We're bidding for framework contracts with grid operators and state mapping agencies, so I need a multirotor mapping drone that carries a rotating laser scanner. Their crews survey pylons, bridges and embankments from a van, usually two people and no workshop. Plan on 2,000 a year. Tenders are scored heavily on price, so aim for a build cost of €9,000 complete with scanner.

It has to fly 21 minutes with the scanner on, and lift 6 kg when they hang something else under it. Ready to fly with the scanner it should stay under 15 kg, because one person lifts it out. Folded, with scanner and batteries fitted, it goes in a case measuring 750 x 600 x 700 mm inside. It must work from a 2 m wide pad. If one motor stops, it still has to hold height at full load. Expect drizzle, and landings of 3 g on both sides of the gear. Staff take the batteries on passenger flights, so each must stay under 100 Wh. In the air the scanner needs a clear view of everything below the horizon, and rotor vibration mustn't smear the scan.

Some things are fixed. The laser is a 16-beam drum, 103 mm across, 72 long and 590 g, with a 1/4-20 thread in the middle of its base and two 4 mm dowel holes 88.9 apart. The crews' existing gear hangs from two 12 mm round rails at 155 mm centres, so we need those too. Swapping our scanner for another payload should take under two minutes without tools, and one forgotten catch must not drop it.

---

**1. What it has to lift**

I budget 9.5 kg for the aircraft with batteries and 2.1 kg for scanner and logger: 11.6 kg flying. With 6 kg underneath it is 15.5 kg, or 152 N. The load cases are hover at 152 N, full thrust on one arm, and a 3 g landing at 15.5 kg, which puts 15.5 x 9.81 x 3 / 2 = 228 N on each skid.

**2. Six rotors, because one may stop**

Four rotors can't hold level once one stops. Eight could, but cost two more motors, controllers and arms. With six, I throttle back the rotor opposite the dead one and fly on four.

Each propeller is 533 mm across. At 5,300 rpm and 1.2 N m the shaft delivers 666 W, which at a figure of merit of 0.7 gives about 50 N. Four give 200 N against 152 N, or 168 N at the weight added up below. The motor is a direct-drive 6010 outrunner of 130 rpm/V; its controller's 30 A limit allows 2.2 N m. Two 688 bearings carry the shaft.

The rotors sit 566 mm from the centre, so neighbouring tips pass a little over 30 mm apart. They are canted 3 degrees by turns. At full-load hover each cant adds 25 N x sin 3° x 0.566 m = 0.74 N m of yaw, more than the rotor's own drag torque of about 0.6 N m.

**3. Batteries that may board a plane**

One large pack would break the 100 Wh limit. Six packs of 22.2 V and 4.5 Ah hold 99.9 Wh each, 599 Wh together, and fill the bays between the arms. Two in series and three in parallel give 44.4 V. At a planned 1,500 W, 21 minutes takes 525 Wh.

**4. Arms that fold down**

Arms that swing sideways would run into the next arm's root, only 170 mm away. Plug-in arms need a loaded power connector and can be left behind. So each arm swings down on a 4 mm pin between the hub plates: 102 degrees at the corners, 88 at the sides, where it meets the leg.

Thrust holds the arm up against its stop. The moment is 50 N x 414 mm = 20.7 N m. The stop tooth bears on the upper plate about 46 mm above the pin, so it takes 450 N, or 19 MPa on 12 x 2 mm of plate edge. A red turning lock only keeps the arm from dropping. There is no damper; the arm is lowered by hand.

**5. Laminate chosen for price**

The hub's and the payload's plates, arm tubes, leg tubes and rails are phenolic laminate. Carbon would be stiffer, but the price aim decides against it. The 28 x 1.5 mm arm tube sees 50 N x 367 mm / 785 mm³ = 23 MPa at the sleeve. Stiffness is the worry: at 7 GPa the tube bends about 11 mm at full thrust. No aircraft flies until arm stiffness and vibration have been tested. If that fails, carbon tube fits the same sockets.

**6. Legs out of the scanner's view**

Fixed legs would stand in the scan. Each leg lifts 78 degrees and ends 8 degrees above level. A servo drives it through a crank and link. The crank turns 243 degrees for that stroke, a mean reduction of 3.1. I estimate 1 N m from the leg's weight near level; a spring helps, and the servo gives 2 N m at stall.

Down, the crank lies 4 degrees past centre on a steel stop, so landing loads bypass the servo's gears. The 25 x 1.5 mm leg tube sees 228 N x 129 mm / 614 mm³ = 48 MPa at the socket's mouth.

**7. Two soft stages and a slide**

The rails hang on silicone rings in four metal cups. Bonded rubber studs would be simpler, but a torn bond drops the payload. Here the load compresses the ring, and a 15 mm washer cannot pass the cup's 9 mm hole even with the rubber gone. A wire-rope isolator rated 8 kg and 5 g follows.

Below it is a dovetail with an end stop and a key that refuses a reversed shoe. A sprung pin drops in by itself; the lever takes up the play. If the lever is left undone, the pin holds; if the pin is, only the lever's friction does, which is still to be proved.

**8. A turning head**

A fixed 16-beam drum sees only a band. This one lies on its side and turns at 30 rpm about an axis leaning 18 degrees. A 0.25 N m gear motor through a 20:60 belt gives 0.75 N m. Even 10 mm of imbalance in the head would need only about 0.8 kg x 9.81 x 10 mm x sin 18° = 0.02 N m. A slip ring carries power and data.

**9. Wires and water**

Two power wires and a signal lead run inside each arm, with slack in the tube for folding, to two plugs, with a 40 A fuse for the power. The controller and the power board are to be varnished, except at their contacts. The controller sits in a metal pod that drains and takes its heat. Leads through the plates have grommets.

Bare vents in the top cover's rear slope would let rain fall onto the upper plate, where two cable ways lead down to the power board. So a hood is glued over them. It opens downward behind the cover, 7 mm above the plate and about 8 mm below the lowest slot. Its mouth, 44 x 12 mm, is about as large as the seven slots together. In both cable ways a slit rubber membrane closes round the leads, and silicone fills the gaps that are left.

**Making**

- Pods and arm root sleeves, 12,000 of each a year: die-cast A380, with sockets bored parallel afterwards. Milling each from solid would work against the price aim.
- Scanner shell and fascia: die-cast A380, shaped to leave the die without slides.
- Blades, skid tees and locks: moulded PA6-GF30. Bays, pack cases, covers, vent hood and logger case: PC-ABS with drafted walls.
- Hinge brackets: lengths of 6061 channel extrusion, then milled.
- Flat metal plates: laser-cut 6061. Laminate plates: routed. Tubes: sawn and drilled in jigs.
- Propeller hubs, leg cranks and leg sockets: milled 7075. Hinge pins and motor shafts: hardened, ground 420 steel.
- Bought: cells, motor kits, bearings, servos, gear motor, belt, slip ring, encoder, lidar, camera, avionics, isolator, silicone rings, connectors and screws.

**Assembly and service**

1. Dowel the six brackets to the lower plate. Add leg bridges, radio, power board and lower cover.
2. Build motors and arms on the bench, then pin the arms in and plug them into the open board.
3. Fit the leg drives, bays, upper plate with locks, avionics, the cable ways' membranes, the top cover with its hood, and the masts.
4. Hang the dampers, hold the isolator under them and slide the rails through both sets of clamps. Slide in the payload until the pin clicks, then tighten the lever.
5. Fit propellers and packs, then calibrate.

Four screws from below free a motor; the controller lies under it.

**Check against the brief**

The model that follows doesn't have the changes asked for below. Blades, weight, leg tubes, the camera's place, the logger's hood, proof of the payload's catch, cost and the rail frame hold up its release.

- 21 minutes with scanner: missed on paper at the added-up weight below, and still to be tested. 13.2 - 11.6 = 1.6 kg must come off, first from castings, milled parts and cells; lighter cells cost more. 599 Wh covers 525 Wh only if the draw is 1,500 W and the packs may be drained to 12 %. With 6 kg, scaling power by mass to the 1.5 gives about 14 minutes, or 12 at 17 kg.
- 6 kg payload: 25 N a rotor, or 28 N at 17 kg, against about 50 N; thrust to be tested.
- Under 15 kg: 11.6 kg budgeted, to be weighed. Adding up the pieces by volume and listed weight comes nearer 13.2 kg, which would still pass but cut flight to about 17 minutes and raise the full load to about 17 kg, or 168 N.
- Case: met, about 650 x 530 x 600 mm folded.
- 2 m pad: met, 1,660 mm across the tips.
- One motor out: 200 N against 168 N on paper at the added-up weight; to be tested.
- Drizzle: to be tested. The top cover's vents are hooded, and both cable ways under it sealed; the boards' varnish isn't in the model yet. The logger's open fan slots need a hood too. Cooling must be tested too, because the sealed ways stop air from passing between hub and cover.
- 3 g landing: to be tested. At 17 kg the leg tube sees 53 MPa. Landing on one skid would double the leg stress to about 106 MPa, around the strength of phenolic laminate, so the tube needs a thicker wall or carbon.
- Under 100 Wh a pack: met, 99.9 Wh.
- View below the horizon: met with legs up in level flight. The lowest fixed piece, the camera, is 13 mm above the drum's centre. Missed once the nose drops about 6 degrees, as the camera's front edge is 127 mm ahead; it must sit higher.
- Scan free of vibration: to be tested.
- Lidar and rail interfaces: met, with a 1/4-20 screw, two 4 mm pins 88.9 mm apart and 12 mm rails at 155 mm centres.
- Payload swap: one lead, one lever, one pin and no tools for a payload with its own shoe; the time is to be tested. A forgotten lever doesn't drop it. For a pin left out, the lever's grip must be measured with 6 kg under vibration, or a second positive catch added. Missed for gear that hangs straight on the rails: the isolator must first be unscrewed with a hexagon key. Such gear needs a frame with its own shoe and two 12 mm rails at 155 mm centres; it hangs lower, so its clearance from the ground must be checked, and the frame's weight comes on top of the 6 kg and adds to the full load.
- €9,000: not costed. Parts and labour must be added up from quotes for 2,000 a year, the lidar first. Phenolic laminate, castings and moulded blades serve it.

Still open: the raised skids lie in the side rotors' wash and cover about 5 % of each disc (20 x 520 mm), so thrust must be measured with the legs up, and the moulded blade roots have a thin fatigue margin. A thrown blade can injure someone, so the roots must be thicker, by an amount to be worked out and proved in a fatigue test; taller hubs and longer hub and pivot screws follow.

design.py (build123d, millimetres) builds the pieces and their assembly, and ends with product, the parts list, where each made piece names the folder of its shop programs. Its other words: bodies: what moves as one, the first standing still; joins: how the copies of a body hold; joints: a tree, each at 0 in the pose drawn; stops: copies that meet at the end of a range; loops: pins that close a linkage; couples: gears, screws, belts and cables; followers: pushed along until they touch; springs: their two ends; cables: drawn only; order: each copy with the way it comes from, and how far; show: about six seconds of the product at work; yearly: how many are made in a year; spec: the ratings, loads, sizes and flows of such a product; drives: what moves each axis; tools: tool points with their payload; balances: it walks, flies, swims or balances. Part 1 of 4:

FILE: design.py
"""Heavy-lift hexacopter with folding arms, retracting legs and a rotating lidar. +x is its right, +y its nose."""
from math import acos, atan2, cos, degrees, dist, hypot, radians, sin, sqrt, tan

from build123d import *


# Screw holes
M2_CLEAR, M25_CLEAR, M3_CLEAR, M4_CLEAR = 2.4, 2.7, 3.4, 4.5
PILOT_22, PILOT_29, PLATE_NUT_D, DOWEL_PRESS = 1.7, 2.3, 4.2, 0.03
TAP_DEPTH = 9
WIRE_HOLE, BLADE_HOLE, XT60_HOLE = 3, 3.75, 4.5
LEAD_IN, MOUTH, KEY_HOLE = 0.3, 0.6, 3.1  # chamfer of a shaft and of a bore; hole for a screw that clocks a tube
CAST_DRAFT, CAST_STOCK, SHUT_OFF = 1, 0.4, 3.5  # die castings' draft and machining stock; the lean of an edge along which two tools shut

ARMS, ARM_STEP = 6, 60
PLATE_T, DECK_Z, HUB_GAP = 2, 497, 54
BELLY_Z, ROOF_Z = DECK_Z - PLATE_T, DECK_Z + HUB_GAP + PLATE_T
PLATE_LOBE = [(153, -39), (169, -27), (169, 27), (153, 39)]
POSTS, POST_D = [(120, -11), (120, 11)], 5
HARNESS_R = 122  # where the arms' wires are clamped
TOOTH_NOTCH, KEEL_NOTCH = (165.5, 18), (160.6, 32)  # radius of the edge that stops the arm, width
WAY_D, SERVO_WAY = 16, 92  # the leads pass with their plugs on
UPPER_WAYS = [(0, -50, WAY_D), (0, 43, WAY_D)]  # cable ways x, y, d
LOWER_WAYS = [(0, -50, WAY_D), (0, 50, WAY_D), (SERVO_WAY, 0, WAY_D), (-SERVO_WAY, 0, WAY_D)]
BOARD_HOLES = [(x, y) for x in (-25, 25) for y in (-43, 43)]
POWER_BOARD_D, POWER_BOARD_T, BOARD_LIFT, BOARD_WAY = 176, 2, 10, 16
ARM_PADS = [(58, 3.6), (58, -3.6), (56, -14)]  # poles of an XT60 socket, and the signal plug
SERVO_PLUG, CONTROL_PLUG, REGULATOR_PLUG, RADIO_PLUG, STATUS_PLUG = (42, -22), (-24, -32), (0, 44), (0, 15), (0, 24)
RADIO, RADIO_FINS, RADIO_HOLES = (68, 48, 21), 6, [(x, y) for x in (-29, 29) for y in (-19, 19)]
PAYLOAD_PADS = [(-8, -47), (3, -55)]

# Arm hinge and lock
ARM_ROOT, DIHEDRAL, CANT, ARM_LENGTH = (170, 531), 8, 3, 407
ARM_D, ARM_WALL, BOND = 28, 1.5, 0.1
ARM_FOLD, SIDE_ARM_FOLD = 102, 88  # the side arms come to lie against the legs
HINGE, HINGE_D, LUG_R = (-7, -24), 4, 5  # along and above the tube's axis
SLEEVE_D, SLEEVE_FROM, SLEEVE_TO, TUBE_SEAT, SLEEVE_WAY, SLEEVE_DRAFT = 32, -4, 40, 2, 22, 0.75
SLEEVE_CORE = [(SLEEVE_FROM, 0), (SLEEVE_FROM, 10.3), (TUBE_SEAT + CAST_STOCK, 10.7), (TUBE_SEAT + CAST_STOCK, 13), (SLEEVE_TO, 13.8), (SLEEVE_TO, 0)]  # the bore as cast
SLEEVE_LANDS, SLEEVE_SCREWS = (35.4, 8), (13, 32)  # across the two flats that take the screws, and their width
KEEL_W, KEEL_T, KEEL_DEPTH, KEEL_WEB = 27.7, 4.2, 29.1, 2.5  # the keel is two cheeks and a web between them
CLIP_GROOVE, PIN_END = (40.5, 41.15), 43  # from the pin's head; they clear the widest extrusion
KEEL = [(6, -29), (16, -18), (40, -17.5), (40, -4), (-4, -4), (-4, -16), (-12, -20), (-12, -28.8)]
TOOTH_T, TOOTH_W, TOOTH_RISE, TOOTH_ROOT = 4, 12, 3.5, [(-4, 16.5), (-4, 13), (10, 13)]
BRACKET_BACK, BRACKET_FRONT, BRACKET_EAR, BRACKET_W, CHEEK_T, WEB_H = 141, 163, 172, 40, 6, 15
BRACKET_HOLES = [(150, -17), (150, 17)]
BRACKET_DOWELS, DOWEL_D, DOWEL_SEAT, DOWEL_L = [(x, y) for x in (156.5, 143.5) for y in (-17, 17)], 2, 1.99, 6  # all four in the upper plate, the first two in the lower
HANGER_HOLES = [(144, -6.35), (144, 6.35)]
LOCK_R, LOCK_TURN, LOCK_BASE_H, LOCK_H, LOCK_SEAT = 150, 49, 6, 13, 3
LOCK_PLAN = [(-6, -7), (8, -7), (22, -10.5), (25, -5), (25, 5), (22, 10.5), (8, 7), (-6, 7)]
LOCK_GROOVE = (15, hypot(TOOTH_NOTCH[0] + TOOTH_T - LOCK_R, TOOTH_W / 2))
LOCK_POCKETS = [(-11.5, -4.5), (4.2, 12), (13.5, 22)]
DETENT_X, DETENT_D, DETENT_L, BALL_D, BALL_SEAT = -8.7, 4, 5, 3, 2.4  # a sprung ball clicks into the plate where the lock is shut
BALL_Z = sqrt(BALL_D ** 2 - BALL_SEAT ** 2) / 2

BAY_BACK, BAY_MOUTH, BAY_W, BAY_WALL, BAY_WING, RIB_H, RIB_T = 90.8, 183, 94, 2, 53, 3, 1.2  # a pack can go 0.7 past the catch
BAY_RIBS, BAY_SHORT_RIBS, BAY_PAD = (100, 120, 153, 173, 178), (158, 163, 168), 14
BAY_SCREWS = [(137, -39), (137, 39)]
PACK_SEAM, PACK_W, PACK_H, PACK_BACK, PACK_FRONT, PACK_R = 184, 88, 48, 90, 21, 4
CASE_WALL, FRONT_WALL, DRAFT = 1.5, 2.5, 0.6
PACK_KEY, GUIDE_PLAY, GUIDE_END, ROOF_GUIDES = 9, 0.1, 181, (-25, 25)  # the case's bevelled lower edges run on the bay's rails, one way up only
LEAF_BACK, LEAF_T = 39.2, 2.6  # 6.5 N on each button
HOOK, HOOK_TIP, LATCH_W, BUTTON_L, BUTTON_W = (-10, -5), 46.2, 12, 15, 26
GAUGE_BARS, BUTTON_AT, BUTTON_D, BUTTON_DISH = (-25, -16, -7, 2), 20, 14, 19
CELLS = (87, 71, 40)  # they leave the latches 3.7 to bend into
MAIN_LEAD_D, MAIN_LEAD, CELL_RIBS = 4, (38.3, 17), [(-18, -11), (-1, 17)]  # 12 AWG silicone wires run beside the cells and between the ribs
CELL_SEAT, PLUG_W, PLUG_H, PLUG_Z, BLADE_PITCH, SOCKET_AT = -79, 22, 10, -7, 12, 81
SOCKET_SCREWS = [(SOCKET_AT, -15), (SOCKET_AT, 15)]

# Covers
COVER_PLAN = [(46, -98), (107, -28), (107, 23), (32, 122), (-32, 122), (-107, 23), (-107, -28), (-46, -98)]
COVER_SLOPES = [39, 48, 36, 45, 36, 48, 39, 42]
COVER_SKIRT, COVER_H, COVER_WALL, COVER_SEAT, COVER_SCREW_R, COVER_SPOKES = 10, 37, 1.8, 2, 98, (0, 3, 4, 5)
VENTS, VENT_PITCH, VENT_W, VENT_Y = 7, 6, 3.2, -78
VENT_HOOD = (24, -112, -61, 7)  # half its width, its rear and front, and the height of its mouth above the plate
VENT_HOOD_SIDE = [(-140, 0), (0, 0), (0, 88)]  # its roof slopes down to the rear
BELLY_VENTS = [(-20, 20), (56, 88)]  # air to the radio's fan, and out again
LEAD_NOTCHES = [(80, -59, -41), (-80, -59, 41), (-22, 122, 90)]
BELLY_W, BELLY_REAR, BELLY_NOSE, BELLY_H = 124, -134, 100, 34
LEAD_WAY = [(-82, 0), (-81, -10), (-69, -10), (-68, 0)]
STATUS_LAMP, STATUS_WINDOW, STATUS_DROP = 24, 18, 17

# Pod, 6010 motor and propeller; heights are above the tube's axis
POD_D, POD_H, POD_WALL, POD_SEAT, POD_MOUTH = 74, 20, 2, -60, -88
POD_COLLAR = [(-88, 0), (-88, 16.2), (-58, 16.2), (-44, 8), (-44, 0)]
POD_NECK = [(-56, 13, 10), (-47, 12.8, 9.2), (-39, 13.4, 9), (-30, 17, 9)]  # along the tube, half width, half height
POD_THROAT = [(-58, 11, 7.7), (-28, 10.2, 6.9)]  # the arm's plug passes through it
POD_LINER, LINER_T = (-47, -33), 0.8  # rubber keeps the wires off the casting
POD_BORE = [(-90, 0), (-90, 13.8), (-60, 13.2), (-60, 12.6), (-45, 6), (-45, 0)]
POD_EAR, POD_CLAMP_SCREWS = 5, [(-82, -19.5), (-74, -19.5)]
POD_KEY, POD_KEY_SEAT = -72, 18.4  # a screw in the left or the right flank enters the tube and sets the cant
POD_RIM, POD_DRAINS, GAP_PAD = 2.4, [(-29, -7), (-29, 7), (29, 0)], (-6, 16, -20, 20)  # drains and pad
POD_SCREW_R, POD_SCREW_SEAT, ARM_WINDOW = 30.5, 5, 10
ESC_Z, ESC_D, ESC_FLAT, ESC_NOTCH, BOARD_T = -4.5, 66, -27, 6, 1.6
ESC_HOLES, LAMP_PLUG = [(0, -28), (0, 28)], (26, 9)
ESC_PADS, PHASE_PADS, PHASE_MOUTH = [(-19, 5), (-19, -5), (-24.5, 0)], [(-9, 3.5), (-9, 0), (-9, -3.5)], 4  # the phases have an MR30 socket
BASE_Z, BASE_D, STATOR_Z, STATOR_D, STATOR_H, POST_TOP = 9, 70, 19, 60, 10, 32
BEARING_688, BEARING_6803 = (8, 10.6, 16, 5), (17, 19.9, 26, 5)  # bore, inner ring, outside, width
SEAT_688, SEAT_6803 = [(bearing[2] - 0.016) / 2 for bearing in (BEARING_688, BEARING_6803)]  # radii of N7 seats
BASE_OUTSIDE = [(9.7, 32), (10, 31.7), (10, 19), (11.5, 19), (11.5, 13.5), (33.5, 13.5), (35, 12), (35, 9.3), (34.7, 9)]
BASE_INSIDE = [(8.3, 9), (SEAT_688, 9.3), (SEAT_688, 14), (7, 14), (7, 27), (SEAT_688, 27), (SEAT_688, 31.7), (8.3, 32)]  # seats of two 688 bearings
BASE_VENTS, BASE_VENT_R, BASE_VENT_D, BASE_T = 8, 20.5, 12, BASE_OUTSIDE[4][1] - BASE_Z
BELL_OUTSIDE = [(12, 40), (32.5, 37), (34, 35.5), (34, 33)]
BELL_UNDERSIDE = [(32.5, 33), (32.5, 31.3), (32.2, 31), (31, 31), (31, 34.5), (10, 34.5), (10, 33.5), (5.2, 33.5), (5.2, 32)]
BELL_TOP, BELL_VENTS, BELL_VENT_R, SPOKE_W = 40, 6, (15, 28), 6
RING_D, RING_Z, SLOTS, POLES = 68, (16, 33), 18, 24
SHAFT_D, SHAFT_PRESS, SHAFT_Z, SHIM_T = 8, 0.03, (6, 43), 0.5
MOTOR_SPACER, HEAD_SPACER = (10.5, 8.2, 13), (20, 17.25, 8)  # outside, bore, length; they back the bearings' inner rings while the shaft is pressed in
HUB_T, HUB_BLOCK, HUB_CAP_T, WASHER_T, ROOT_T, ROOT_R, ROOT_PLAY, PIVOT_D = 7, (22, 13.9), 2.5, 1, 6, 10, 0.5, 5
PIVOT_L, PIVOT_M, PIVOT_THREAD, PIVOT_SEAT = 13, 4, 5, 1.7  # the shoulder is tightened onto its seat in the hub
WAVE_GAP = 0.7  # a wave washer sets the blade's friction
ROTOR_TURNS = (-10, 0, -70, 35, 0, 95)
HUB_SCREWS, PIVOTS = [(-7, 0), (7, 0)], [(0, 17), (0, -17)]
BLADE_Z = BELL_TOP + HUB_T + WASHER_T + ROOT_T / 2
CAP_Z = BLADE_Z + ROOT_T / 2 + WASHER_T + WAVE_GAP
ROOT_SEAT = 5  # the root is flat under its washers, and blends from there into the aerofoil
BLADE_NOSE, BLADE_EDGE = 0.03, 0.45  # the round leading edge's share of the chord, and half of the trailing edge's thickness
# 533 x 178 propeller: distance from the pivot, chord, thickness, angle, share of the chord ahead of the axis, camber, and how far the section fills out to the root's flat bar
BLADE = [(ROOT_SEAT, 2 * ROOT_R, ROOT_T, 0, .5, 0, 1), (HUB_BLOCK[0] / 2, 2 * ROOT_R, 5.6, 0, .5, 0, 1), (27, 28, 5.2, 9, .47, .3, .8), (40, 37, 4.8, 18, .42, 1.1, .4), (58, 45, 4.4, 20, .38, 1.9, .1), (80, 47, 4, 16.5, .37, 2.1, 0),
         (110, 44, 3.4, 12.5, .37, 2, 0), (145, 38, 2.9, 10, .37, 1.7, 0), (180, 31, 2.4, 8, .37, 1.4, 0), (215, 24, 2, 7, .35, 1.1, 0), (238, 17, 1.7, 6.5, .28, .7, 0), (249.5, 9, 1.4, 6, .15, .3, 0)]

# Antennas; places are (beside, above) the tube's axis
ANTENNA_AT, ANTENNA, ANTENNA_SEAT, ANTENNA_TIP, COAX_WAY = 167, (15, 4, 100), (16.5, 4), 20, 3
CLIP_WALL, CLIP_DROP, CLIP_RIB = 1.8, 30, 1.3

# Masts
MAST_PIVOT, MAST_TOP, GNSS_D, GNSS_H, ROD_D = 18, 722, 61, 11, 5
FRONT_MAST = (0, 135, 15)
FOOT_HOLES, FOOT_T, FOOT_W, FOOT_POST, TONGUE_T, MAST_PIN = [(-11, 0), (11, 0)], 4, 12, 5, 4, 3
KNUCKLE_D, KNUCKLE_TOP, ROD_SEAT, NUT_D, NUT_H = 8, 30, 15, 12, 12
TRAY_TOP = MAST_TOP - GNSS_H - ROOF_Z - MAST_PIVOT
TRAY_OUTSIDE = [(3.6, -13), (4.3, -12.2), (4.6, -4), (6, -2.5), (29.5, -2.5), (30.5, -1.5), (30.5, 0)]
TRAY_FLOOR = 2.5
LEAD_OFF, LEAD_SIDES, LEAD_SLEEVE = 4.3, (90, -90, 158), (65, 95)  # where each receiver's lead runs down its rod, and the sleeve that holds it

# Legs; places are (x, z) on the right side
LEG_PIVOT, SPLAY, LEG_LIFT, CRANK_AT = (98, 453), 20, 78, (144, 458)
CRANK, CRANK_T, LINK_W, LINK_PIN, LINK_THREAD, LINK_SEAT = 29.5, 8, 12, 8, 6, 2  # the pivots' shoulders are sunk by LINK_SEAT
PAST_CENTRE, STOP_R, STOP_D = 4, 25, 6
BUSH, BLOCK_T, SPIGOT_D, SERVO_SPACER = (12, 16, 12), 9.5, 20, 10  # ISO 2795 bush: bore, outside, length
SPLINE_D, SPLINE_ROOT, SPLINE_Z, SPLINE_L, HORN_BORE = 5.9, 5.4, 9.3, 3.8, 7.5  # 25T servo spline
LEG_D, SKID_D, SKID_L, LEG_WALL, CUSHION_D, CUSHION_L = 25, 20, 520, 1.5, 28, 24
LEG_L = (LEG_PIVOT[1] - CUSHION_D / 2) / cos(radians(SPLAY))
LEG_PIN, SOCKET_D, SOCKET_SEAT, SOCKET_END = (-10, -54), 30, 62, 90
AXLE_D, AXLE_COLLAR, AXLE_END_D, AXLE_END_L, AXLE_THREAD = 10, 12, 8, 2.8, 5  # its ends stand in the plates
LEG_SCREWS, LEG_PLUG_L = (8, 21), 28  # from the top of the tube
SOCKET_SIDE = [(8, 8), (-8, 8), (-8, -16), (-17, -46), (-17, -61), (15, -61), (15, -44), (8, -16)]
FRAME_REAR, FRAME_FRONT, FRAME_T = -29.5, 15.2, 3
FRAME_SPAN = FRAME_FRONT - FRAME_REAR
FRAME_SIDE = [(89, 443), (122, 437), (168, 443), (168, 477), (143, 495), (71, 495), (71, 486), (89, 468)]
BRIDGE_T, BRIDGE_SCREWS = 8, (76, 114)
BRIDGE_PLAN = [(71, FRAME_REAR), (124, FRAME_REAR), (124, -10.5), (158, -10.5), (158, 10.5), (124, 10.5), (124, FRAME_FRONT), (71, FRAME_FRONT)]  # its tongue is screwed to the arm's bracket
SERVO, SERVO_AXIS, SERVO_EARS = (40.4, 20), 10.1, [(x, y) for x in (-34.85, 14.65) for y in (-5, 5)]  # standard servo case
SPRING_POST, COLLAR_AT, COLLAR_LUG, CLAMP_T, SLIT = (112, 478), 250, 20, 8, 2.5
LINK_T, LINK_ROOM, SPRING_COIL = 5.6, 6, (-140, -220)
TEE_SEAT, TEE_SLIT, TEE_H, TEE_L, TEE_SCREW, TEE_EARS = 13, 26, 58, 56, (-20, 49), 11
TEE_CORE = [(0, 5), (8.6, 5), (11.3, TEE_SEAT), (0, TEE_SEAT)]
TEE_PIN_D, TEE_PIN_SEAT, TEE_PIN_Z = 4, 3.9, 18  # a cross pin in the tube's notches keeps the skid from twisting

# Payload mount
RAIL_D, RAIL_L, DAMPER_D, DAMPER_H, DAMPER_EDGE, CLAMP_STEM = 12, 270, 24, 28, 3, 19
DAMPER_SEAT_D, DAMPER_SEAT = 16, 2  # a spacer holds each damper clear of the bracket's screw
DAMPER_RING, DAMPER_SQUEEZE = (15, 6, 10), 1  # outside, bore, free height; one ring carries the payload in compression, a second takes the rebound
DAMPER_SLEEVE, DAMPER_WASHER = (6, 3.2, 15), (15, 3.2, 1)  # the rail clamp hangs from a washer between the rings, which can't pass the cup's floor
CUP_THREAD, CUP_PITCH, CUP_RIM, CUP_THREAD_END = 22, 1, -1.5, -11  # M22 x 1; heights are from the cap's top
CUP_FLOOR_T, CUP_WAY, CUP_RECESS, CUP_SEAT = 3, 9, 16, (15.5, 1)  # the clamp's stem rises into the recess; the seat centres the ring
CUP_KEY_D, CUP_KEY_Z = 2.5, -23.5  # hole for a hook spanner
SKIRT_END, SKIRT_BORE, SKIRT_RELIEF = -9, 19, (20.7, 2)  # the cap's threaded skirt
DAMPER_WASHER_Z, DAMPER_ROOM = DAMPER_SLEEVE[2] - DAMPER_H, DAMPER_RING[2] - DAMPER_SQUEEZE
CUP_FLOOR, CUP_ROOF = DAMPER_WASHER_Z - DAMPER_ROOM, DAMPER_WASHER_Z + DAMPER_WASHER[2] + DAMPER_ROOM
RAIL_Z = BELLY_Z - DAMPER_SEAT - DAMPER_H - CLAMP_STEM
MOUNT_Y, MOUNT_D, MOUNT_T, MOUNT_SPAN, CAGE_H, CAGE_R, ROPES = 15, 150, 3, 55, 43, 66, 20
CAGE_RING_W, CAGE_RING_T, ROPE_D, ROPE_BOW = 8, 5, 3, 9
MOUNT_TOP = RAIL_Z - CLAMP_STEM
CAGE_Z = MOUNT_TOP - MOUNT_T - CAGE_H
RELEASE_Z, RELEASE_L, SHOE_H, SPACER_H = CAGE_Z - MOUNT_T, 50, 27, 15
LEVER_STUD, RELEASE_W, SLIDE_PLAY = 16, 58, 0.1
DOVETAIL = [(19, -4), (19, -10), (15, -14)]  # half of the slide, from the top of the clamp
SHOE_NOSE, SHOE_BEVEL, SHOE_GROOVE = (3, 8), 1.5, (4, 4.5)  # lead-ins, and the groove for the key pin
RELEASE_PIN, RELEASE_END = (3, 8), 31
RELEASE_PINS = [(12, -20), (0, (RELEASE_L + RELEASE_PIN[0]) / 2)]  # a key that refuses a reversed shoe, and the end stop
CATCH_M, CATCH_D, CATCH_IN = 6, 3, 2.5  # the sprung safety pin
RELEASE_HOLES = [(x, y) for x in (-24, 24) for y in (-17, 17)]
SHOE_HOLES = [(0, -17), (0, 17)]
PLATE_WINDOWS, PLATE_WINDOW_D = [(x, y) for x in (-18, 18) for y in (-66, -32)], 26
SPACERS = [(x, y) for x in (-52, 52) for y in (-16, 62)]
ADAPTER_Z = RELEASE_Z - SHOE_H - MOUNT_T
PAYLOAD_Z = ADAPTER_Z - SPACER_H - MOUNT_T
LOGGER, LOGGER_Y, SHELL_WALL = (104, 124, 32), 128, 2.5
LOGGER_NOSE, LOGGER_FLANGE = (30, 18), 2  # its underside rises toward the nose: length and height
LOGGER_RIB, LOGGER_RIBS, LOGGER_RUNNERS, LID_RIBS = 1.5, (-53, 17, 26, 35, 44, 53), range(-32, 33, 16), range(-21, 22, 7)
POWER_PORT_X, DATA_PORT_Y, LOGGER_BUTTON_Y, PORT_Z = 29, 4, -41, 14
CORE_D, SUPPLY_CORE_D = 1.1, 1.8  # 26 AWG wires, and 18 AWG into and out of the logger's converter
LID_POSTS, LID_POST_H = [(x, y) for x in (-30, 30) for y in (-50, 0)], 11.5  # it hangs on these from the payload plate
FAN_AT, FAN_W, FAN_T, FAN_HOLES = (-19, 15.5), 25, 10, [(-10, -10), (10, 10)]
COMPUTER, STORAGE, CONVERTER, MODULE_Z = (-20, -8, 52, 80), (22, 11, 24, 42), (22, -30, 24, 36), 5.5  # x, y, width, length
MODULE_HOLES = [(x + i * (w / 2 - 3), y + j * (l / 2 - 3)) for x, y, w, l in (COMPUTER, STORAGE, CONVERTER) for i in (-1, 1) for j in (-1, 1)]
LOGGER_HOLES = [(x, y) for x in (-46.5, 46.5) for y in (-56.5, 56.5)]
PORT_D, PORT_HOLE, SMALL_PORT_D, SMALL_PORT_HOLE, TRIPOD_D = 12, 12.2, 8, 8.2, 6.35  # M12 x 1 and M8 x 1 panel fittings; 1/4-20 UNC

# Scanner; its origin is where the head's axis leaves the body
SCANNER_AT, SCANNER_TILT, HEAD_TURN = (0, -46, 250), 18, -20
SCANNER_W, SCANNER_FRONT, SCANNER_BACK, SCANNER_R, SHELL_FOOT, SCANNER_WALL = 96, -50.5, 54, 26, -17, 1.8
FASCIA_T, FASCIA_WALL, FASCIA_RIM, FACE_RECESS = 4, 2, (41, 44), 0.5  # its wall thickens to a rim at both sides
BOSS_D, BOSS_H, POST_DRAFT, HOUSING_PAD_D, HOUSING_BORE = 6, 7, 0.75, 50, 32.05
SCANNER_TOP = PAYLOAD_Z - SCANNER_AT[2]
SCANNER_HOLES = [(x, y) for x in (-39, 39) for y in (-38, 45)]
DECK_POSTS, DECK_AT, DECK_T, SIDE_SCREW_Z = [(x, y) for x in (-40, 40) for y in (-20, 20)], 36, 3, 10
HOUSING_OUTSIDE = [(15.7, 18), (16, 17.7), (16, 9), (24, 9), (24, 4), (16, 4), (16, 0.3), (15.7, 0)]
HOUSING_INSIDE = [(13.3, 0), (SEAT_6803, 0.3), (SEAT_6803, 5), (11.5, 5), (11.5, 13), (SEAT_6803, 13), (SEAT_6803, 17.7), (13.3, 18)]  # seats of two 6803 bearings
SPINDLE_OUTSIDE = [(8, 33), (8.5, 32.5), (8.5, 0), (9.8, 0), (9.8, -2), (19, -2), (19, -7)]
SPINDLE_BORE, HOUSING_SCREW_R, SPINDLE_SCREW_R, CIRCLIP_Z = 10, 20, 14.5, 18
BELT_Z, BELT_W, BELT_SPAN, WHEEL_D, PINION_D = 25.5, 6, 32.5, 37.7, 12.2  # GT2, 60 and 20 teeth
SET_SCREW_L = 3  # the pulleys' screws end below the roots of the teeth, clear of the belt
MOTOR_HOLES, SLIP_HOLES = [(BELT_SPAN, -8.5), (BELT_SPAN, 8.5)], [(0, -9.5), (0, 9.5)]
MOTOR_PLATE_T, TENSION_SCREWS, TENSION = 2.5, [(27, -16), (27, 16)], (-3, 1)  # how far the motor slides to take and to tighten the belt
MOTOR_Z = DECK_AT + DECK_T + MOTOR_PLATE_T
IMU_HOLES, READER_HOLES, READER_Z = [(-27, -11), (-27, 11)], [(-30, -5), (-30, 5)], 19
HEAD_BOARD, HEAD_BOARD_AT, HEAD_BOARD_HOLES = (66, 38), (0, -46, 48), [(-29, 0), (29, 0)]
CARD_PLUGS = {"logger": (10, 14), "motor": (26, 14), "ethernet": (-1, 14), "imu": (-16, 14), "slip ring": (-9, 6), "camera": (6, 6), "encoder": (-20, 4), "switch": (0, 2)}
SWITCH_Z, SCANNER_PORT, CAMERA_PORT = 48, (35, 57), (37, 39)
CAMERA, CAMERA_Y, CAMERA_TOP = (94, 50, 31), 81, -27
HEEL_W, HEEL_FRONT, HEEL_BACK, HEEL_SKIRT, HEEL_TOP = 78, 56, 78, 5, 4  # the shell's back runs down onto the camera
CAMERA_SCREWS, CAMERA_SEAT = [(-24, 67), (24, 67)], 2.5
DRUM_D, DRUM_L, DRUM_Z, DRUM_BASE, DOWEL_SPAN = 103, 72, -75, 31, 88.9  # VLP-16 base: 1/4-20 thread and two dowels
DIAMOND_SHANK = 3  # the second dowel is a diamond pin
YOKE_TOP, YOKE_T, CHEEK_PLATE_T, CAP_FACE, CAP_TOP = -7, 8, 5, 44, -28
HOOD_W, HOOD_TOP, HOOD_WALL, HOOD_CORNERS, HOOD_EDGE, HOOD_WAY = 80, -3.5, 2, (30, 6), 5, 39
YOKE_SCREWS, HOOD_SCREWS, CAP_SCREWS = (-9, 9), [(24, -16), (24, 16)], [(-34.5, 43), (34.5, 43)]

CUT = Mode.SUBTRACT
UP = (Align.CENTER, Align.CENTER, Align.MIN)
DOWN = (Align.CENTER, Align.CENTER, Align.MAX)
TO_X, TO_Y, FROM_X, FROM_Y, FLIP = Rot(0, 90, 0), Rot(-90, 0, 0), Rot(0, -90, 0), Rot(90, 0, 0), Rot(180, 0, 0)  # where a piece's z points


def at(place, x=0, y=0, z=0):
    """A point of a place, in the frame that holds it."""
    return list((place * Pos(x, y, z)).position)


def way(place, x=0, y=0, z=0):
    return list((Vector(at(place, x, y, z)) - place.position).normalized())


def ring(radius, count, start=0):
    return [(radius * cos(radians(start + 360 * k / count)), radius * sin(radians(start + 360 * k / count))) for k in range(count)]


def polar(start, length, angle):
    return start[0] + length * cos(radians(angle)), start[1] + length * sin(radians(angle))


def heading(start, end):
    return degrees(atan2(end[1] - start[1], end[0] - start[0]))


def on_both_legs(point, y, angle=0):
    """A right and a left place whose z points to the nose."""
    return [Plane((s * point[0], y, point[1]), (s * cos(radians(angle)), 0, sin(radians(angle))), (0, 1, 0)).location for s in SIDES]


def on_flank(y, z, side=1):
    """A place on the scanner's drafted flank, whose z points outward."""
    return Pos(side * (SCANNER_W / 2 - (z - SHELL_FOOT) * CAST_LEAN), y, z) * Rot(0, side * (90 - CAST_DRAFT), 0)


# Places of the links
SPOKE = [Rot(0, 0, ARM_STEP * k) for k in range(ARMS)]
BAY = [s * Rot(0, 0, ARM_STEP / 2) * Pos(0, 0, DECK_Z) for s in SPOKE]
PACK = [b * Pos(PACK_SEAM, 0, PACK_H / 2) for b in BAY]
ARM = [s * Pos(ARM_ROOT[0], 0, ARM_ROOT[1]) * Rot(0, -DIHEDRAL, 0) for s in SPOKE]
POD = [a * Pos(ARM_LENGTH, 0, 0) * Rot(-CANT * (-1) ** k, 0, 0) for k, a in enumerate(ARM)]  # the cant yaws it the same way as the rotor's drag
ROTOR = [pod * Rot(0, 0, turn) for pod, turn in zip(POD, ROTOR_TURNS)]
LOCK = [s * Pos(LOCK_R, 0, ROOF_Z) for s in SPOKE]
BASE_WAYS = ring(BASE_VENT_R, BASE_VENTS, 180 / BASE_VENTS)
PHASE_WAY = BASE_WAYS[0]
HINGE_R, _, HINGE_Z = at(ARM[0], HINGE[0], 0, HINGE[1])
FOOT = [SPOKE[5] * Pos(POSTS[0][0], 0, ROOF_Z) * Rot(0, 0, 90), SPOKE[4] * Pos(POSTS[0][0], 0, ROOF_Z) * Rot(0, 0, -90), Pos(*FRONT_MAST[:2], ROOF_Z) * Rot(0, 0, FRONT_MAST[2])]
MAST = [f * Pos(0, 0, MAST_PIVOT) for f in FOOT]
CLIP = [arm * Pos(ANTENNA_AT, 0, 0) for arm in ARM[::3]]
TOOTH = [tuple(at(ARM[0].inverse(), TOOTH_NOTCH[0] + out, 0, ROOF_Z + up)[::2]) for out, up in ((TOOTH_T, -1), (TOOTH_T, TOOTH_RISE), (0, TOOTH_RISE), (0, -2 * PLATE_T))]
SLEEVE_PARTING = TOOTH[2][0]  # through the tooth's highest edge
SLEEVE_SEATS = [side * Pos(x, 0, SLEEVE_LANDS[0] / 2 - (x - SLEEVE_PARTING) * tan(radians(SLEEVE_DRAFT))) for side in (TO_Y, FROM_Y) for x in SLEEVE_SCREWS]
SIDES = (1, -1)
LEG = [s * Pos(LEG_PIVOT[0], 0, LEG_PIVOT[1]) * Rot(0, -SPLAY, 0) for s in SPOKE[::3]]
PIN_DOWN, PIN_UP = [at(LEG[0] * Rot(0, -lift, 0), LEG_PIN[0], 0, LEG_PIN[1])[::2] for lift in (0, LEG_LIFT)]
CRANK_DOWN = heading(CRANK_AT, PIN_DOWN) - PAST_CENTRE  # the aircraft's weight presses the crank onto its stop
KNEE = polar(CRANK_AT, CRANK, CRANK_DOWN)
CRANK_STOP = polar(polar(CRANK_AT, STOP_R, CRANK_DOWN), (LINK_W + STOP_D) / 2, CRANK_DOWN - 90)
LINK, FOLDED = dist(KNEE, PIN_DOWN), dist(CRANK_AT, PIN_UP)
CRANK_TURN = round(heading(CRANK_AT, PIN_UP) + degrees(acos((CRANK ** 2 + FOLDED ** 2 - LINK ** 2) / (2 * CRANK * FOLDED))) - CRANK_DOWN)
CRANK_Y, SERVO_Y = -SOCKET_D / 2 - LINK_ROOM, FRAME_REAR - FRAME_T - BLOCK_T - SERVO_SPACER
SERVO_PLACE, CRANK_PLACE, LINK_PLACE = on_both_legs(CRANK_AT, SERVO_Y), on_both_legs(CRANK_AT, CRANK_Y, CRANK_DOWN), on_both_legs(KNEE, CRANK_Y, heading(KNEE, PIN_DOWN))
EYE_X, _, EYE_Z = at(LEG[0], COLLAR_LUG, 0, -COLLAR_AT)
SPRING_L = dist(SPRING_POST, (EYE_X, EYE_Z))
SPRING = [s * Pos(SPRING_POST[0], 0, SPRING_POST[1]) * Rot(0, -degrees(atan2(EYE_X - SPRING_POST[0], SPRING_POST[1] - EYE_Z)), 0) for s in SPOKE[::3]]
FRAME_HOLES = [SPRING_POST, *[(x, BELLY_Z - BRIDGE_T / 2) for x in BRIDGE_SCREWS]]
RAIL_X, HANGER_Y, _ = at(SPOKE[1], *HANGER_HOLES[0])  # payload rails 155 apart
HANGERS = [(s * RAIL_X, y) for s in SIDES for y in (-HANGER_Y, HANGER_Y)]
DAMPER = [Pos(x, y, BELLY_Z - DAMPER_SEAT) for x, y in HANGERS]
MOUNT_EARS = [(s * RAIL_X, y) for s in SIDES for y in (-MOUNT_SPAN, MOUNT_SPAN)]
RAIL_CLAMP = [Pos(x, y, RAIL_Z) * Rot(0, 0, 180 * (x < 0)) * Plane((0, 0, 0), (0, 0, 1), (0, 1, 0)).location for x, y in HANGERS] \
    + [Pos(x, y + MOUNT_Y, RAIL_Z) * Rot(0, 0, 180 * (x < 0)) * Plane((0, 0, 0), (0, 0, -1), (0, 1, 0)).location for x, y in MOUNT_EARS]
COVER_HOLES = [tuple(at(SPOKE[k], COVER_SCREW_R)[:2]) for k in COVER_SPOKES]
PLATE_NUTS = COVER_HOLES + [tuple(at(FOOT[2], *p)[:2]) for p in FOOT_HOLES]
CAGE_HOLES = ring(CAGE_R, 4, 45)
SCANNER, TILT = Pos(*SCANNER_AT), Rot(-SCANNER_TILT, 0, 0)
DRIVE = SCANNER * TILT
HEAD = DRIVE * Rot(0, 0, HEAD_TURN)
LOGGER_LID = Pos(0, LOGGER_Y, PAYLOAD_Z - LID_POST_H - SHELL_WALL)
LOGGER_FLOOR = LOGGER_LID * Pos(0, 0, SHELL_WALL - LOGGER[2])
LEAN, CAST_LEAN, SHUT_LEAN = [tan(radians(angle)) for angle in (DRAFT, CAST_DRAFT, SHUT_OFF)]
PORT_SETBACK = (LOGGER[2] - SHELL_WALL - PORT_Z) * LEAN
POWER_PORT = Pos(POWER_PORT_X, PORT_SETBACK - LOGGER[1] / 2, PORT_Z) * Rot(90 + DRAFT, 0, 0)
DATA_PORT, LOGGER_BUTTON = [Pos(LOGGER[0] / 2 - PORT_SETBACK, y, PORT_Z) * Rot(0, 90 + DRAFT, 0) for y in (DATA_PORT_Y, LOGGER_BUTTON_Y)]
SIDE_SCREWS = [on_flank(*at(TILT, x, y, SIDE_SCREW_Z)[1:], x / abs(x)) for x, y in DECK_POSTS]
FASCIA_SIDE = Plane(TILT.inverse() * Plane.YZ.location)
FACE_PLACE = Pos(0, SCANNER_FRONT - (SWITCH_Z + SCANNER_FRONT * tan(radians(SCANNER_TILT))) * SHUT_LEAN, SWITCH_Z) * Rot(90 + SHUT_OFF, 0, 0)
HEAD_BOARD_POSTS = [(x, y + HEAD_BOARD_AT[1]) for x, y in HEAD_BOARD_HOLES]


# Features

def outline(points, plane=Plane.XY, radius=0):
    with BuildSketch(plane) as sketch:
        Polygon(*points, align=None)
        if radius:
            fillet(sketch.vertices(), radius)
    return sketch.sketch


def oblong(x0, x1, y0, y1, plane=Plane.XY, radius=0):
    (x0, x1), (y0, y1) = sorted((x0, x1)), sorted((y0, y1))
    return outline([(x0, y0), (x1, y0), (x1, y1), (x0, y1)], plane, radius)


def centred(width, height, plane=Plane.XY, radius=0):
    return oblong(-width / 2, width / 2, -height / 2, height / 2, plane, radius)


def level(z):
    return Plane.XY.offset(z)


def block(x0, x1, y0, y1, z0, z1, radius=0, draft=0, mode=Mode.ADD):
    """A block from z0 to z1 with round upright edges, which narrows toward z1 by its draft."""
    extrude(oblong(x0, x1, y0, y1, level(z0), radius), z1 - z0, taper=draft, mode=mode)


def rod(d, z0, z1, places=((0, 0),), frame=Pos(), draft=0, mode=Mode.ADD):
    """Round bosses along the z of a frame, d across at z0, which narrow toward z1 by their draft."""
    with Locations(*[frame * Pos(x, y, z0) * (FLIP if z1 < z0 else Pos()) for x, y in places]):
        if draft:
            Cone(d / 2, d / 2 - abs(z1 - z0) * tan(radians(draft)), abs(z1 - z0), align=UP, mode=mode)
        else:
            Cylinder(d / 2, abs(z1 - z0), align=UP, mode=mode)


def hole(d, z0, z1, places=((0, 0),), frame=Pos(), draft=0):
    rod(d, z0, z1, places, frame, draft, CUT)


def turned(profile, mode=Mode.ADD):
    revolve(outline(profile, Plane.XZ), Axis.Z, mode=mode)


def mouth(d, frame):
    """The chamfer of a bore that opens along the z of a frame, at its origin."""
    hole(d + 2 * MOUTH, 0, -MOUTH - 0.2, frame=frame, draft=45)


def inset(points, by):
    """A convex outline with each side moved in by its own distance."""
    sides = []
    for (x0, y0), (x1, y1), d in zip(points, points[1:] + points[:1], by):
        nx, ny = (y0 - y1) / hypot(x1 - x0, y1 - y0), (x1 - x0) / hypot(x1 - x0, y1 - y0)
        sides.append((nx, ny, nx * x0 + ny * y0 + d))
    return [((c * e - b * f) / (a * e - b * d), (a * f - c * d) / (a * e - b * d)) for (a, b, c), (d, e, f) in zip(sides[-1:] + sides, sides)]


def both_sides(half):
    return half + [(-x, y) for x, y in half[::-1]]


def tube(d, bore, length):
    with BuildPart() as part:
        rod(d, 0, length)
        if bore:
            hole(bore, 0, length)
    return part.part


# Hub

def round_hub(points, places=SPOKE):
    return [tuple(at(place, *p)[:2]) for place in places for p in points]


def hub_plan(notch):
    with BuildSketch() as plan:
        Polygon(*round_hub(PLATE_LOBE), align=None)
        fillet(plan.vertices(), 5)
        with PolarLocations(notch[0] + 10, ARMS):
            RectangleRounded(20, notch[1], 2, mode=CUT)
    return plan.sketch


def make_lower_plate():
    with BuildPart() as part:
        extrude(hub_plan(KEEL_NOTCH), PLATE_T)
        hole(M3_CLEAR, 0, PLATE_T, round_hub(POSTS + BRACKET_HOLES) + round_hub(HANGER_HOLES, SPOKE[::3]) + HANGERS + BOARD_HOLES + RADIO_HOLES)
        hole(DOWEL_D + 0.05, 0, PLATE_T, round_hub(BRACKET_DOWELS[:2]))
        for x, y, d in LOWER_WAYS:
            hole(d, 0, PLATE_T, [(x, y)])
    return part.part


def make_upper_plate():
    with BuildPart() as part:
        extrude(hub_plan(TOOTH_NOTCH), PLATE_T)
        hole(M3_CLEAR, 0, PLATE_T, round_hub(POSTS + BRACKET_HOLES))
        hole(M25_CLEAR, 0, PLATE_T, round_hub([(LOCK_R, 0)]) + round_hub(BAY_SCREWS, BAY))
        hole(PLATE_NUT_D, 0, PLATE_T, PLATE_NUTS)
        hole(DOWEL_D + 0.05, 0, PLATE_T, round_hub(BRACKET_DOWELS))
        hole(BALL_SEAT, 0, PLATE_T, round_hub([(LOCK_R + DETENT_X, 0)]))
        for x, y, d in UPPER_WAYS:
            hole(d, 0, PLATE_T, [(x, y)])
    return part.part


def bracket_section():
    half, inner = BRACKET_W / 2, BRACKET_W / 2 - CHEEK_T
    side = [(BRACKET_BACK, -half), (BRACKET_EAR, -half), (BRACKET_EAR, -inner - 1), (BRACKET_EAR - 1, -inner), (BRACKET_BACK + CHEEK_T, -inner)]
    return side + [(x, -y) for x, y in side[::-1]]


def make_hinge_bracket():
    with BuildPart() as part:
        extrude(outline(bracket_section()), HUB_GAP)
        extrude(outline([(BRACKET_EAR + 3, 11), (BRACKET_EAR + 3, HUB_GAP), (BRACKET_FRONT, HUB_GAP), (BRACKET_FRONT, 23)], Plane.XZ), BRACKET_W, both=True, mode=CUT)
        extrude(oblong(BRACKET_BACK + 7, BRACKET_FRONT - 5, WEB_H + 1, HUB_GAP - 12, Plane.XZ, 3.5), BRACKET_W, both=True, mode=CUT)
        block(BRACKET_BACK, BRACKET_FRONT, CHEEK_T - BRACKET_W / 2, BRACKET_W / 2 - CHEEK_T, WEB_H, HUB_GAP, mode=CUT)  # way for the harness
        hole(HINGE_D, -BRACKET_W, BRACKET_W, [(HINGE_R, HINGE_Z - DECK_Z)], FROM_Y)
        hole(3, 0, TAP_DEPTH, BRACKET_HOLES + HANGER_HOLES)
        hole(3, HUB_GAP, HUB_GAP - TAP_DEPTH, BRACKET_HOLES)
        hole(DOWEL_SEAT, 0, DOWEL_L, BRACKET_DOWELS[:2])
        hole(DOWEL_SEAT, HUB_GAP, HUB_GAP - DOWEL_L, BRACKET_DOWELS)
    return part.part


def make_hinge_pin():
    r = HINGE_D / 2 - 0.02
    with BuildPart() as part:
        turned([(0, -1.5), (3.5, -1.5), (3.5, 0), (r, 0), (r, PIN_END - 0.5), (r - 0.5, PIN_END), (0, PIN_END)])
        revolve(oblong(1.6, 3, *CLIP_GROOVE, Plane.XZ), Axis.Z, mode=CUT)  # groove for a DIN 6799 3.2 clip
    return part.part


def make_arm_lock():
    with BuildPart() as part:
        extrude(outline(LOCK_PLAN), LOCK_BASE_H, taper=3)
        block(-13, 24, -4.3, 4.3, 0, LOCK_H, 2, 1.5)
        turned([(LOCK_GROOVE[0] - 0.1, 0), (LOCK_GROOVE[1] + 0.04, 0), (LOCK_GROOVE[1], TOOTH_RISE + 0.4), (LOCK_GROOVE[0], TOOTH_RISE + 0.4)], CUT)  # takes the sleeve's tooth
        for s in SIDES:  # lead-ins that draw the tooth home
            loft([outline([(15.5, s * 7), (19.1 - lean, s * 7), (18.5 - lean, s * 11.5), (15.5, s * 11.5)][::s], level(z)) for lean, z in ((0, 0), (0.1, TOOTH_RISE + 0.4))], mode=CUT)
        block(4, 13, -5, 5, 0, TOOTH_RISE + 0.4, 1, 2, CUT)
        for x0, x1 in LOCK_POCKETS:
            block(x0, x1, -2.5, 2.5, LOCK_H, LOCK_BASE_H if x0 > 0 else DETENT_L + 2, 0.8, 1.5, CUT)
        hole(DETENT_D - 0.05, 0, DETENT_L, [(DETENT_X, 0)])
        hole(5.3, LOCK_H, LOCK_SEAT, draft=1)
        hole(M25_CLEAR, 0, LOCK_SEAT)
    return part.part


def bay_section(x, into_wall):
    """The room at x: it narrows inward as the pack does, and its lower corners are the rails."""
    grow = (x - PACK_SEAM) * LEAN + into_wall
    half, top, rail = BAY_W / 2 - BAY_WALL + grow, PACK_H + 1.4 + grow, PACK_W / 2 - PACK_KEY + (GUIDE_PLAY + grow) * sqrt(2)
    return outline(both_sides([(rail + 1, 0), (rail + 1, 1), (half, half - rail), (half, top)]), Plane.YZ.offset(x))


def bay_room(into_wall=0):
    with BuildPart() as part:
        loft([bay_section(x, into_wall) for x in (BAY_BACK + BAY_WALL - into_wall, BAY_MOUTH + 8)], ruled=True)
        fillet([e for e in part.edges() if e.center().Z > PACK_H / 2 and e.center().X < BAY_MOUTH], BAY_WALL / 2 + into_wall)
    return part.part


def socket_way():
    """The notch in the bay's back for the socket's blades"""
    half, high = 12, 23
    return outline(both_sides([(half + high * SHUT_LEAN, 0), (half, high)]), Plane.YZ.offset(BAY_BACK))

def make_battery_bay():
    roof, half = HUB_GAP - RIB_H, BAY_W / 2
    edge, mouth = half - 0.7, BAY_MOUTH - 0.7
    with BuildPart() as part:
        block(BAY_BACK, BAY_MOUTH, -half, half, 0, roof, draft=DRAFT)
        block(BAY_MOUTH - 3.2, BAY_MOUTH, -BAY_WING, BAY_WING, 0, roof, draft=DRAFT)
        wing = [(169, -edge), (175, 0.7 - BAY_WING), (mouth, 0.7 - BAY_WING)]
        wings = wing + [(x, -y) for x, y in wing[::-1]]
        extrude(outline(wings, level(roof - BAY_WALL)), BAY_WALL + RIB_H)
        extrude(outline(inset(wings, [RIB_T] * 5 + [-1]), level(roof)), RIB_H, mode=CUT)
        lugs = [tuple(at(Rot(0, 0, -s * ARM_STEP / 2), POSTS[1][0], s * POSTS[1][1])[:2]) for s in SIDES]
        rod(9.5, 0, 2.5, lugs)
        hole(POST_D + 0.3, 0, 2.5, lugs)
        add(bay_room(), mode=CUT)
        block(GUIDE_END, BAY_MOUTH, 0.2 + BAY_WALL - half, half - BAY_WALL - 0.2, 0, 2 * PACK_KEY, mode=CUT)
        for s in SIDES:  # the rails are cored from below
            loft([oblong(BAY_BACK + 2.5 + k, GUIDE_END - 2 - k, s * y, s * (half - BAY_WALL - k), level(z)) for k, y, z in ((0, 38.4, 0), (0.1, 43.8, 5.4))], mode=CUT)
        for y in ROOF_GUIDES:  # ribs that hold the pack down on the rails
            loft([oblong(y - w, y + w, PACK_H + 2 * GUIDE_PLAY + (x - PACK_SEAM) * LEAN + ramp, roof - 1, Plane.YZ.offset(x))
                  for x, w, ramp in ((BAY_BACK + 1, 1.6, 0), (GUIDE_END - 5, 0.7, 0), (GUIDE_END, 0.6, 1.4))], ruled=True)
        for x in BAY_RIBS:
            block(x - RIB_T / 2, x + RIB_T / 2, -edge, edge, roof, HUB_GAP)
        for s in SIDES:
            for y in (BAY_PAD, edge - RIB_T / 2):
                block(BAY_RIBS[0], mouth, s * y - RIB_T / 2, s * y + RIB_T / 2, roof, HUB_GAP)
            for x in BAY_SHORT_RIBS:
                block(x - RIB_T / 2, x + RIB_T / 2, s * BAY_PAD, s * edge, roof, HUB_GAP)
        block(BAY_SHORT_RIBS[0], BAY_SHORT_RIBS[2], 35, edge, roof, roof + 2)
        rod(5.5, roof, HUB_GAP, BAY_SCREWS)
        hole(PILOT_22, PACK_H, HUB_GAP, BAY_SCREWS)
        x0, x1 = PACK_SEAM + HOOK[0] - 1, PACK_SEAM + HOOK[1] + 0.1
        extrude(oblong(x0, x1, (PACK_H - LATCH_W) / 2 - 2, (PACK_H + LATCH_W) / 2 + 2, Plane.XZ), BAY_W, both=True, mode=CUT)  # windows for the pack's hooks
        extrude(socket_way(), 2 * BAY_WALL, both=True, mode=CUT)
    return part.part


def pack_body(length, wall=0):
    """The pack's outside from the seam over a length, or the room inside a wall; behind its flange the lower edges are bevelled."""
    w, h = PACK_W / 2, PACK_H / 2
    corners = both_sides([(w - PACK_KEY, -h), (w, PACK_KEY - h), (w, h)] if length < -CASE_WALL else [(w, -h), (w, h)])
    with BuildPart() as part:
        extrude(outline(inset(corners, [wall] * len(corners)), Plane.YZ, PACK_R - wall), length - wall * (1 if length > 0 else -1), taper=DRAFT)
    return part.part


def pack_room(length, wall):
    with BuildPart() as part:
        add(pack_body(length, wall))
        fillet(part.faces().sort_by(Axis.X)[0 if length < 0 else -1].edges(), wall / 2)
    return part.part


def latch_notch(depth, width):
    """The notch in a side of the pack that frees a part of the latch, from the seam to a depth."""
    root = width / 2 + 0.4
    rim = root + abs(depth) * SHUT_LEAN
    return outline([(depth, -root), (0, -rim), (0, rim), (depth, root)], Plane.XZ)


def make_pack_case():
    with BuildPart() as part:
        add(pack_body(-PACK_BACK))
        chamfer(part.faces().sort_by(Axis.X)[0].edges(), 1.2)
        add(pack_body(-CASE_WALL))
        add(pack_room(-PACK_BACK, CASE_WALL), mode=CUT)
        for y in (-25, 25):  # ribs that seat the cells
            for z0, z1 in CELL_RIBS:
                extrude(oblong(y - 0.65, y + 0.65, z0, z1, Plane.YZ.offset(CASE_WALL - PACK_BACK)), CELL_SEAT + PACK_BACK - CASE_WALL, taper=DRAFT)
        block(-PACK_BACK, CASE_WALL - PACK_BACK, -PLUG_W / 2 - 0.1, PLUG_W / 2 + 0.1, PLUG_Z - PLUG_H / 2 - 0.1, PLUG_Z + PLUG_H / 2 + 0.1, mode=CUT)
        extrude(latch_notch(HOOK[0] - 1, LATCH_W), PACK_W, both=True, mode=CUT)
    return part.part


def make_pack_front():
    with BuildPart() as part:
        add(pack_body(PACK_FRONT))
        chamfer(part.faces().sort_by(Axis.X)[-1].edges(), 1.5)
        add(pack_room(PACK_FRONT, FRONT_WALL), mode=CUT)
        for s in SIDES:  # tongues that locate it in the case
            block(-2, 0, -32, 32, s * (PACK_H / 2 - FRONT_WALL), s * (PACK_H / 2 - CASE_WALL - 0.05))
        extrude(latch_notch(BUTTON_L + 1, BUTTON_W), PACK_W, both=True, mode=CUT)
        hole(BUTTON_D + 0.6, PACK_FRONT - FRONT_WALL, PACK_FRONT, [(0, BUTTON_AT)], TO_X)
        hole(BUTTON_DISH, PACK_FRONT, PACK_FRONT - 1.2, [(0, BUTTON_AT)], TO_X, 65)
        for y in GAUGE_BARS:
            block(PACK_FRONT - FRONT_WALL, PACK_FRONT, y - 1, y + 1, -5.5, 5.5, mode=CUT)
    return part.part


def make_pack_latch():
    """A leaf with a hook and a ribbed button; z is out of the pack's side, from its middle."""
    wall = lambda x: PACK_W / 2 - CASE_WALL + x * tan(radians(DRAFT))
    with BuildPart() as part:
        block(-40, 1, -LATCH_W / 2, LATCH_W / 2, LEAF_BACK, LEAF_BACK + LEAF_T)
        extrude(outline([(-40, 41), (-30, 41), (-30, wall(-30)), (-40, wall(-40))], Plane.XZ), LATCH_W / 2, both=True)
        block(*HOOK, -LATCH_W / 2, LATCH_W / 2, 41.3, HOOK_TIP, draft=1)
        extrude(outline([(HOOK[0] - 1, 43.2), (HOOK[1] - 0.8, HOOK_TIP), (HOOK[0] - 1, HOOK_TIP)], Plane.XZ), LATCH_W, both=True, mode=CUT)
        block(0.5, BUTTON_L + 0.5, -BUTTON_W / 2, BUTTON_W / 2, LEAF_BACK, 44.2, draft=1)
        block(2.3, BUTTON_L - 1.3, 1.8 - BUTTON_W / 2, BUTTON_W / 2 - 1.8, LEAF_BACK, 42.4, draft=1, mode=CUT)
        with Locations((BUTTON_L / 2 + 0.5, 0, 44.2)), GridLocations(2.8, 0, 5, 1):
            Box(1.3, BUTTON_W - 3, 0.9, align=UP)
    return part.part


def make_power_board():
    with BuildPart() as part:
        rod(POWER_BOARD_D, 0, POWER_BOARD_T)
        hole(3.2, 0, POWER_BOARD_T, BOARD_HOLES)
        hole(BOARD_WAY, 0, POWER_BOARD_T)
        hole(M2_CLEAR, 0, POWER_BOARD_T, round_hub(SOCKET_SCREWS, BAY))
        hole(XT60_HOLE, 0, POWER_BOARD_T, round_hub(ARM_PADS[:2]))
        hole(WIRE_HOLE, 0, POWER_BOARD_T, PAYLOAD_PADS)
        hole(BLADE_HOLE, 0, POWER_BOARD_T, round_hub([(SOCKET_AT, s * BLADE_PITCH / 2) for s in SIDES], BAY))
    return part.part


def vent_slots(y0, y1, z0, z1):
    for k in range(VENTS):
        x = (k - (VENTS - 1) / 2) * VENT_PITCH
        block(x - VENT_W / 2, x + VENT_W / 2, y0, y1, z0, z1, 1.4, 1, CUT)


def cover_body(wall=0):
    with BuildPart() as part:
        loft([outline(inset(COVER_PLAN, [wall] * 8)), outline(inset(COVER_PLAN, [wall + 0.5] * 8), level(COVER_SKIRT - wall / 2)),
              outline(inset(COVER_PLAN, [s + wall / 3 for s in COVER_SLOPES]), level(COVER_H - wall))], ruled=True)
    return part.part


def cover_room(into_wall=0):
    with BuildPart() as part:
        add(cover_body(COVER_WALL - into_wall))
        fillet([e for e in part.edges() if e.center().Z > 1], 1 + into_wall)
    return part.part


def make_top_cover():
    with BuildPart() as part:
        add(cover_body())
        add(cover_room(), mode=CUT)
        rod(10.4, COVER_SKIRT + 3, 0, COVER_HOLES, draft=1.5)
        rod(10.4, COVER_SKIRT + 3, COVER_SKIRT + 8, COVER_HOLES, draft=1.5)
        hole(7, COVER_H, COVER_SEAT, COVER_HOLES, draft=DRAFT)
        hole(M3_CLEAR, 0, COVER_SEAT, COVER_HOLES)
        vent_slots(VENT_Y - 12, VENT_Y + 12, COVER_H, COVER_SKIRT)
        for x, y, turn in LEAD_NOTCHES:
            extrude(outline(both_sides([(4.5, 0), (4, 6)]), Plane(Pos(x, y) * Rot(0, 0, turn) * Plane.YZ.location)), 5, both=True, mode=CUT)
    return part.part


def vent_hood_body(wall=0):
    half, rear, front, foot = VENT_HOOD
    with BuildPart() as part:
        block(wall - half, half - wall, rear + wall, front - wall, foot, COVER_H - wall, 4 - wall, 1)
        extrude(outline(inset(VENT_HOOD_SIDE, [0, 0, wall]), Plane.YZ), 2 * half, both=True, mode=Mode.INTERSECT)
    return part.part


def make_vent_hood():
    """Its walls stand on the cover's rear slope; it is open downward behind the cover."""
    with BuildPart() as part:
        add(vent_hood_body())
        add(vent_hood_body(COVER_WALL), mode=CUT)
        add(cover_body(), mode=CUT)
    return part.part


def belly_body(wall=0):
    with BuildPart() as part:
        block(wall - BELLY_W / 2, BELLY_W / 2 - wall, BELLY_REAR + wall, BELLY_NOSE - wall, 0, wall - BELLY_H, 30 - wall, 2)
        fillet(part.faces().sort_by(Axis.Z)[0].edges(), 4 - wall)
    return part.part


STATUS = Pos(0, BELLY_REAR + STATUS_DROP * tan(radians(2)), -STATUS_DROP) * Rot(92, 0, 0)


def make_belly_cover():
    with BuildPart() as part:
        add(belly_body())
        add(belly_body(COVER_WALL), mode=CUT)
        rod(12, 1 - BELLY_H, 0, BOARD_HOLES, draft=1.5)
        hole(8.4, -BELLY_H, -COVER_SEAT, BOARD_HOLES, draft=1.5)
        hole(M3_CLEAR, -COVER_SEAT, 0, BOARD_HOLES)
        for y0, y1 in BELLY_VENTS:
            vent_slots(y0, y1, -BELLY_H, COVER_WALL + 1 - BELLY_H)
        extrude(centred(STATUS_WINDOW + 0.4, STATUS_WINDOW + 0.4, Plane(STATUS * Rot(-2, 0, 0))), 4, both=True, mode=CUT)
        extrude(outline(LEAD_WAY, Plane.YZ), -BELLY_W, mode=CUT)  # way for the payload's lead
    return part.part


# Arm

def sleeve_rib(side, y0, y1, draft):
    """What a side view covers from y0 to y1, with both flanks drafted from the sleeve's parting."""
    with BuildPart() as part:
        extrude(oblong(y0, y1, -SLEEVE_D, SLEEVE_D, Plane.YZ.offset(SLEEVE_PARTING)), SLEEVE_TO - SLEEVE_FROM, both=True, taper=draft)
        extrude(side, SLEEVE_D, both=True, mode=Mode.INTERSECT)
    return part.part


def sleeve_casting():
    parting = Plane.YZ.offset(SLEEVE_PARTING)
    with BuildSketch(Plane.XZ) as keel:
        Polygon(*KEEL, (SLEEVE_PARTING, -KEEL_DEPTH), align=None)
        fillet(keel.vertices().group_by(Axis.X)[0].sort_by(Axis.Y)[0], LUG_R)
    with BuildSketch(parting) as barrel:
        Circle(SLEEVE_D / 2)
        Rectangle(*SLEEVE_LANDS)
        fillet(barrel.vertices(), 1)
    with BuildPart() as part:
        for end in (SLEEVE_FROM, SLEEVE_TO):
            extrude(barrel.sketch, end - SLEEVE_PARTING, taper=SLEEVE_DRAFT)
        for s in SIDES:
            add(sleeve_rib(keel.sketch, s * (KEEL_W / 2 - KEEL_T), s * KEEL_W / 2, 1.2))
        fillet([e for e in part.edges() if e.length > 10 and -15 < e.center().Z < -5], 1.2)
        add(sleeve_rib(outline(TOOTH_ROOT + TOOTH, Plane.XZ), -TOOTH_W / 2, TOOTH_W / 2, 2))
        extrude(oblong(1 - KEEL_W / 2, KEEL_W / 2 - 1, -KEEL_DEPTH, 0, parting), KEEL_WEB / 2, both=True, taper=2)
        revolve(outline(SLEEVE_CORE, Plane.XZ), Axis.X, mode=CUT)
    return part.part


def make_root_sleeve():
    with BuildPart() as part:
        add(sleeve_casting())
        hole(ARM_D + BOND, TUBE_SEAT, SLEEVE_TO, frame=TO_X)
        mouth(ARM_D + BOND, Pos(SLEEVE_TO, 0) * TO_X)
        hole(SLEEVE_WAY, SLEEVE_FROM, TUBE_SEAT, frame=TO_X)
        for seat in SLEEVE_SEATS:
            hole(3, 1, -TAP_DEPTH, frame=seat)
        hole(HINGE_D, -KEEL_W, KEEL_W, [HINGE], FROM_Y)
    return part.part


def make_arm_tube():
    """The holes for the pod's screw lie above those for the sleeve's by the cant."""
    with BuildPart() as part:
        add(tube(ARM_D, ARM_D - 2 * ARM_WALL, ARM_LENGTH + POD_SEAT - TUBE_SEAT))
        for s in SIDES:
            for x, rise in [*[(x, 0) for x in SLEEVE_SCREWS], (ARM_LENGTH + POD_KEY, CANT)]:
                hole(KEY_HOLE, 0, ARM_D, frame=Pos(0, 0, x - TUBE_SEAT) * Rot(0, 0, s * (90 + rise)) * TO_X)
    return part.part


def make_side_arm_tube():
    with BuildPart() as part:
        add(make_arm_tube())
        hole(COAX_WAY, 0, ARM_D, frame=Pos(0, 0, ANTENNA_AT - TUBE_SEAT) * TO_Y)  # for the antenna's lead
    return part.part
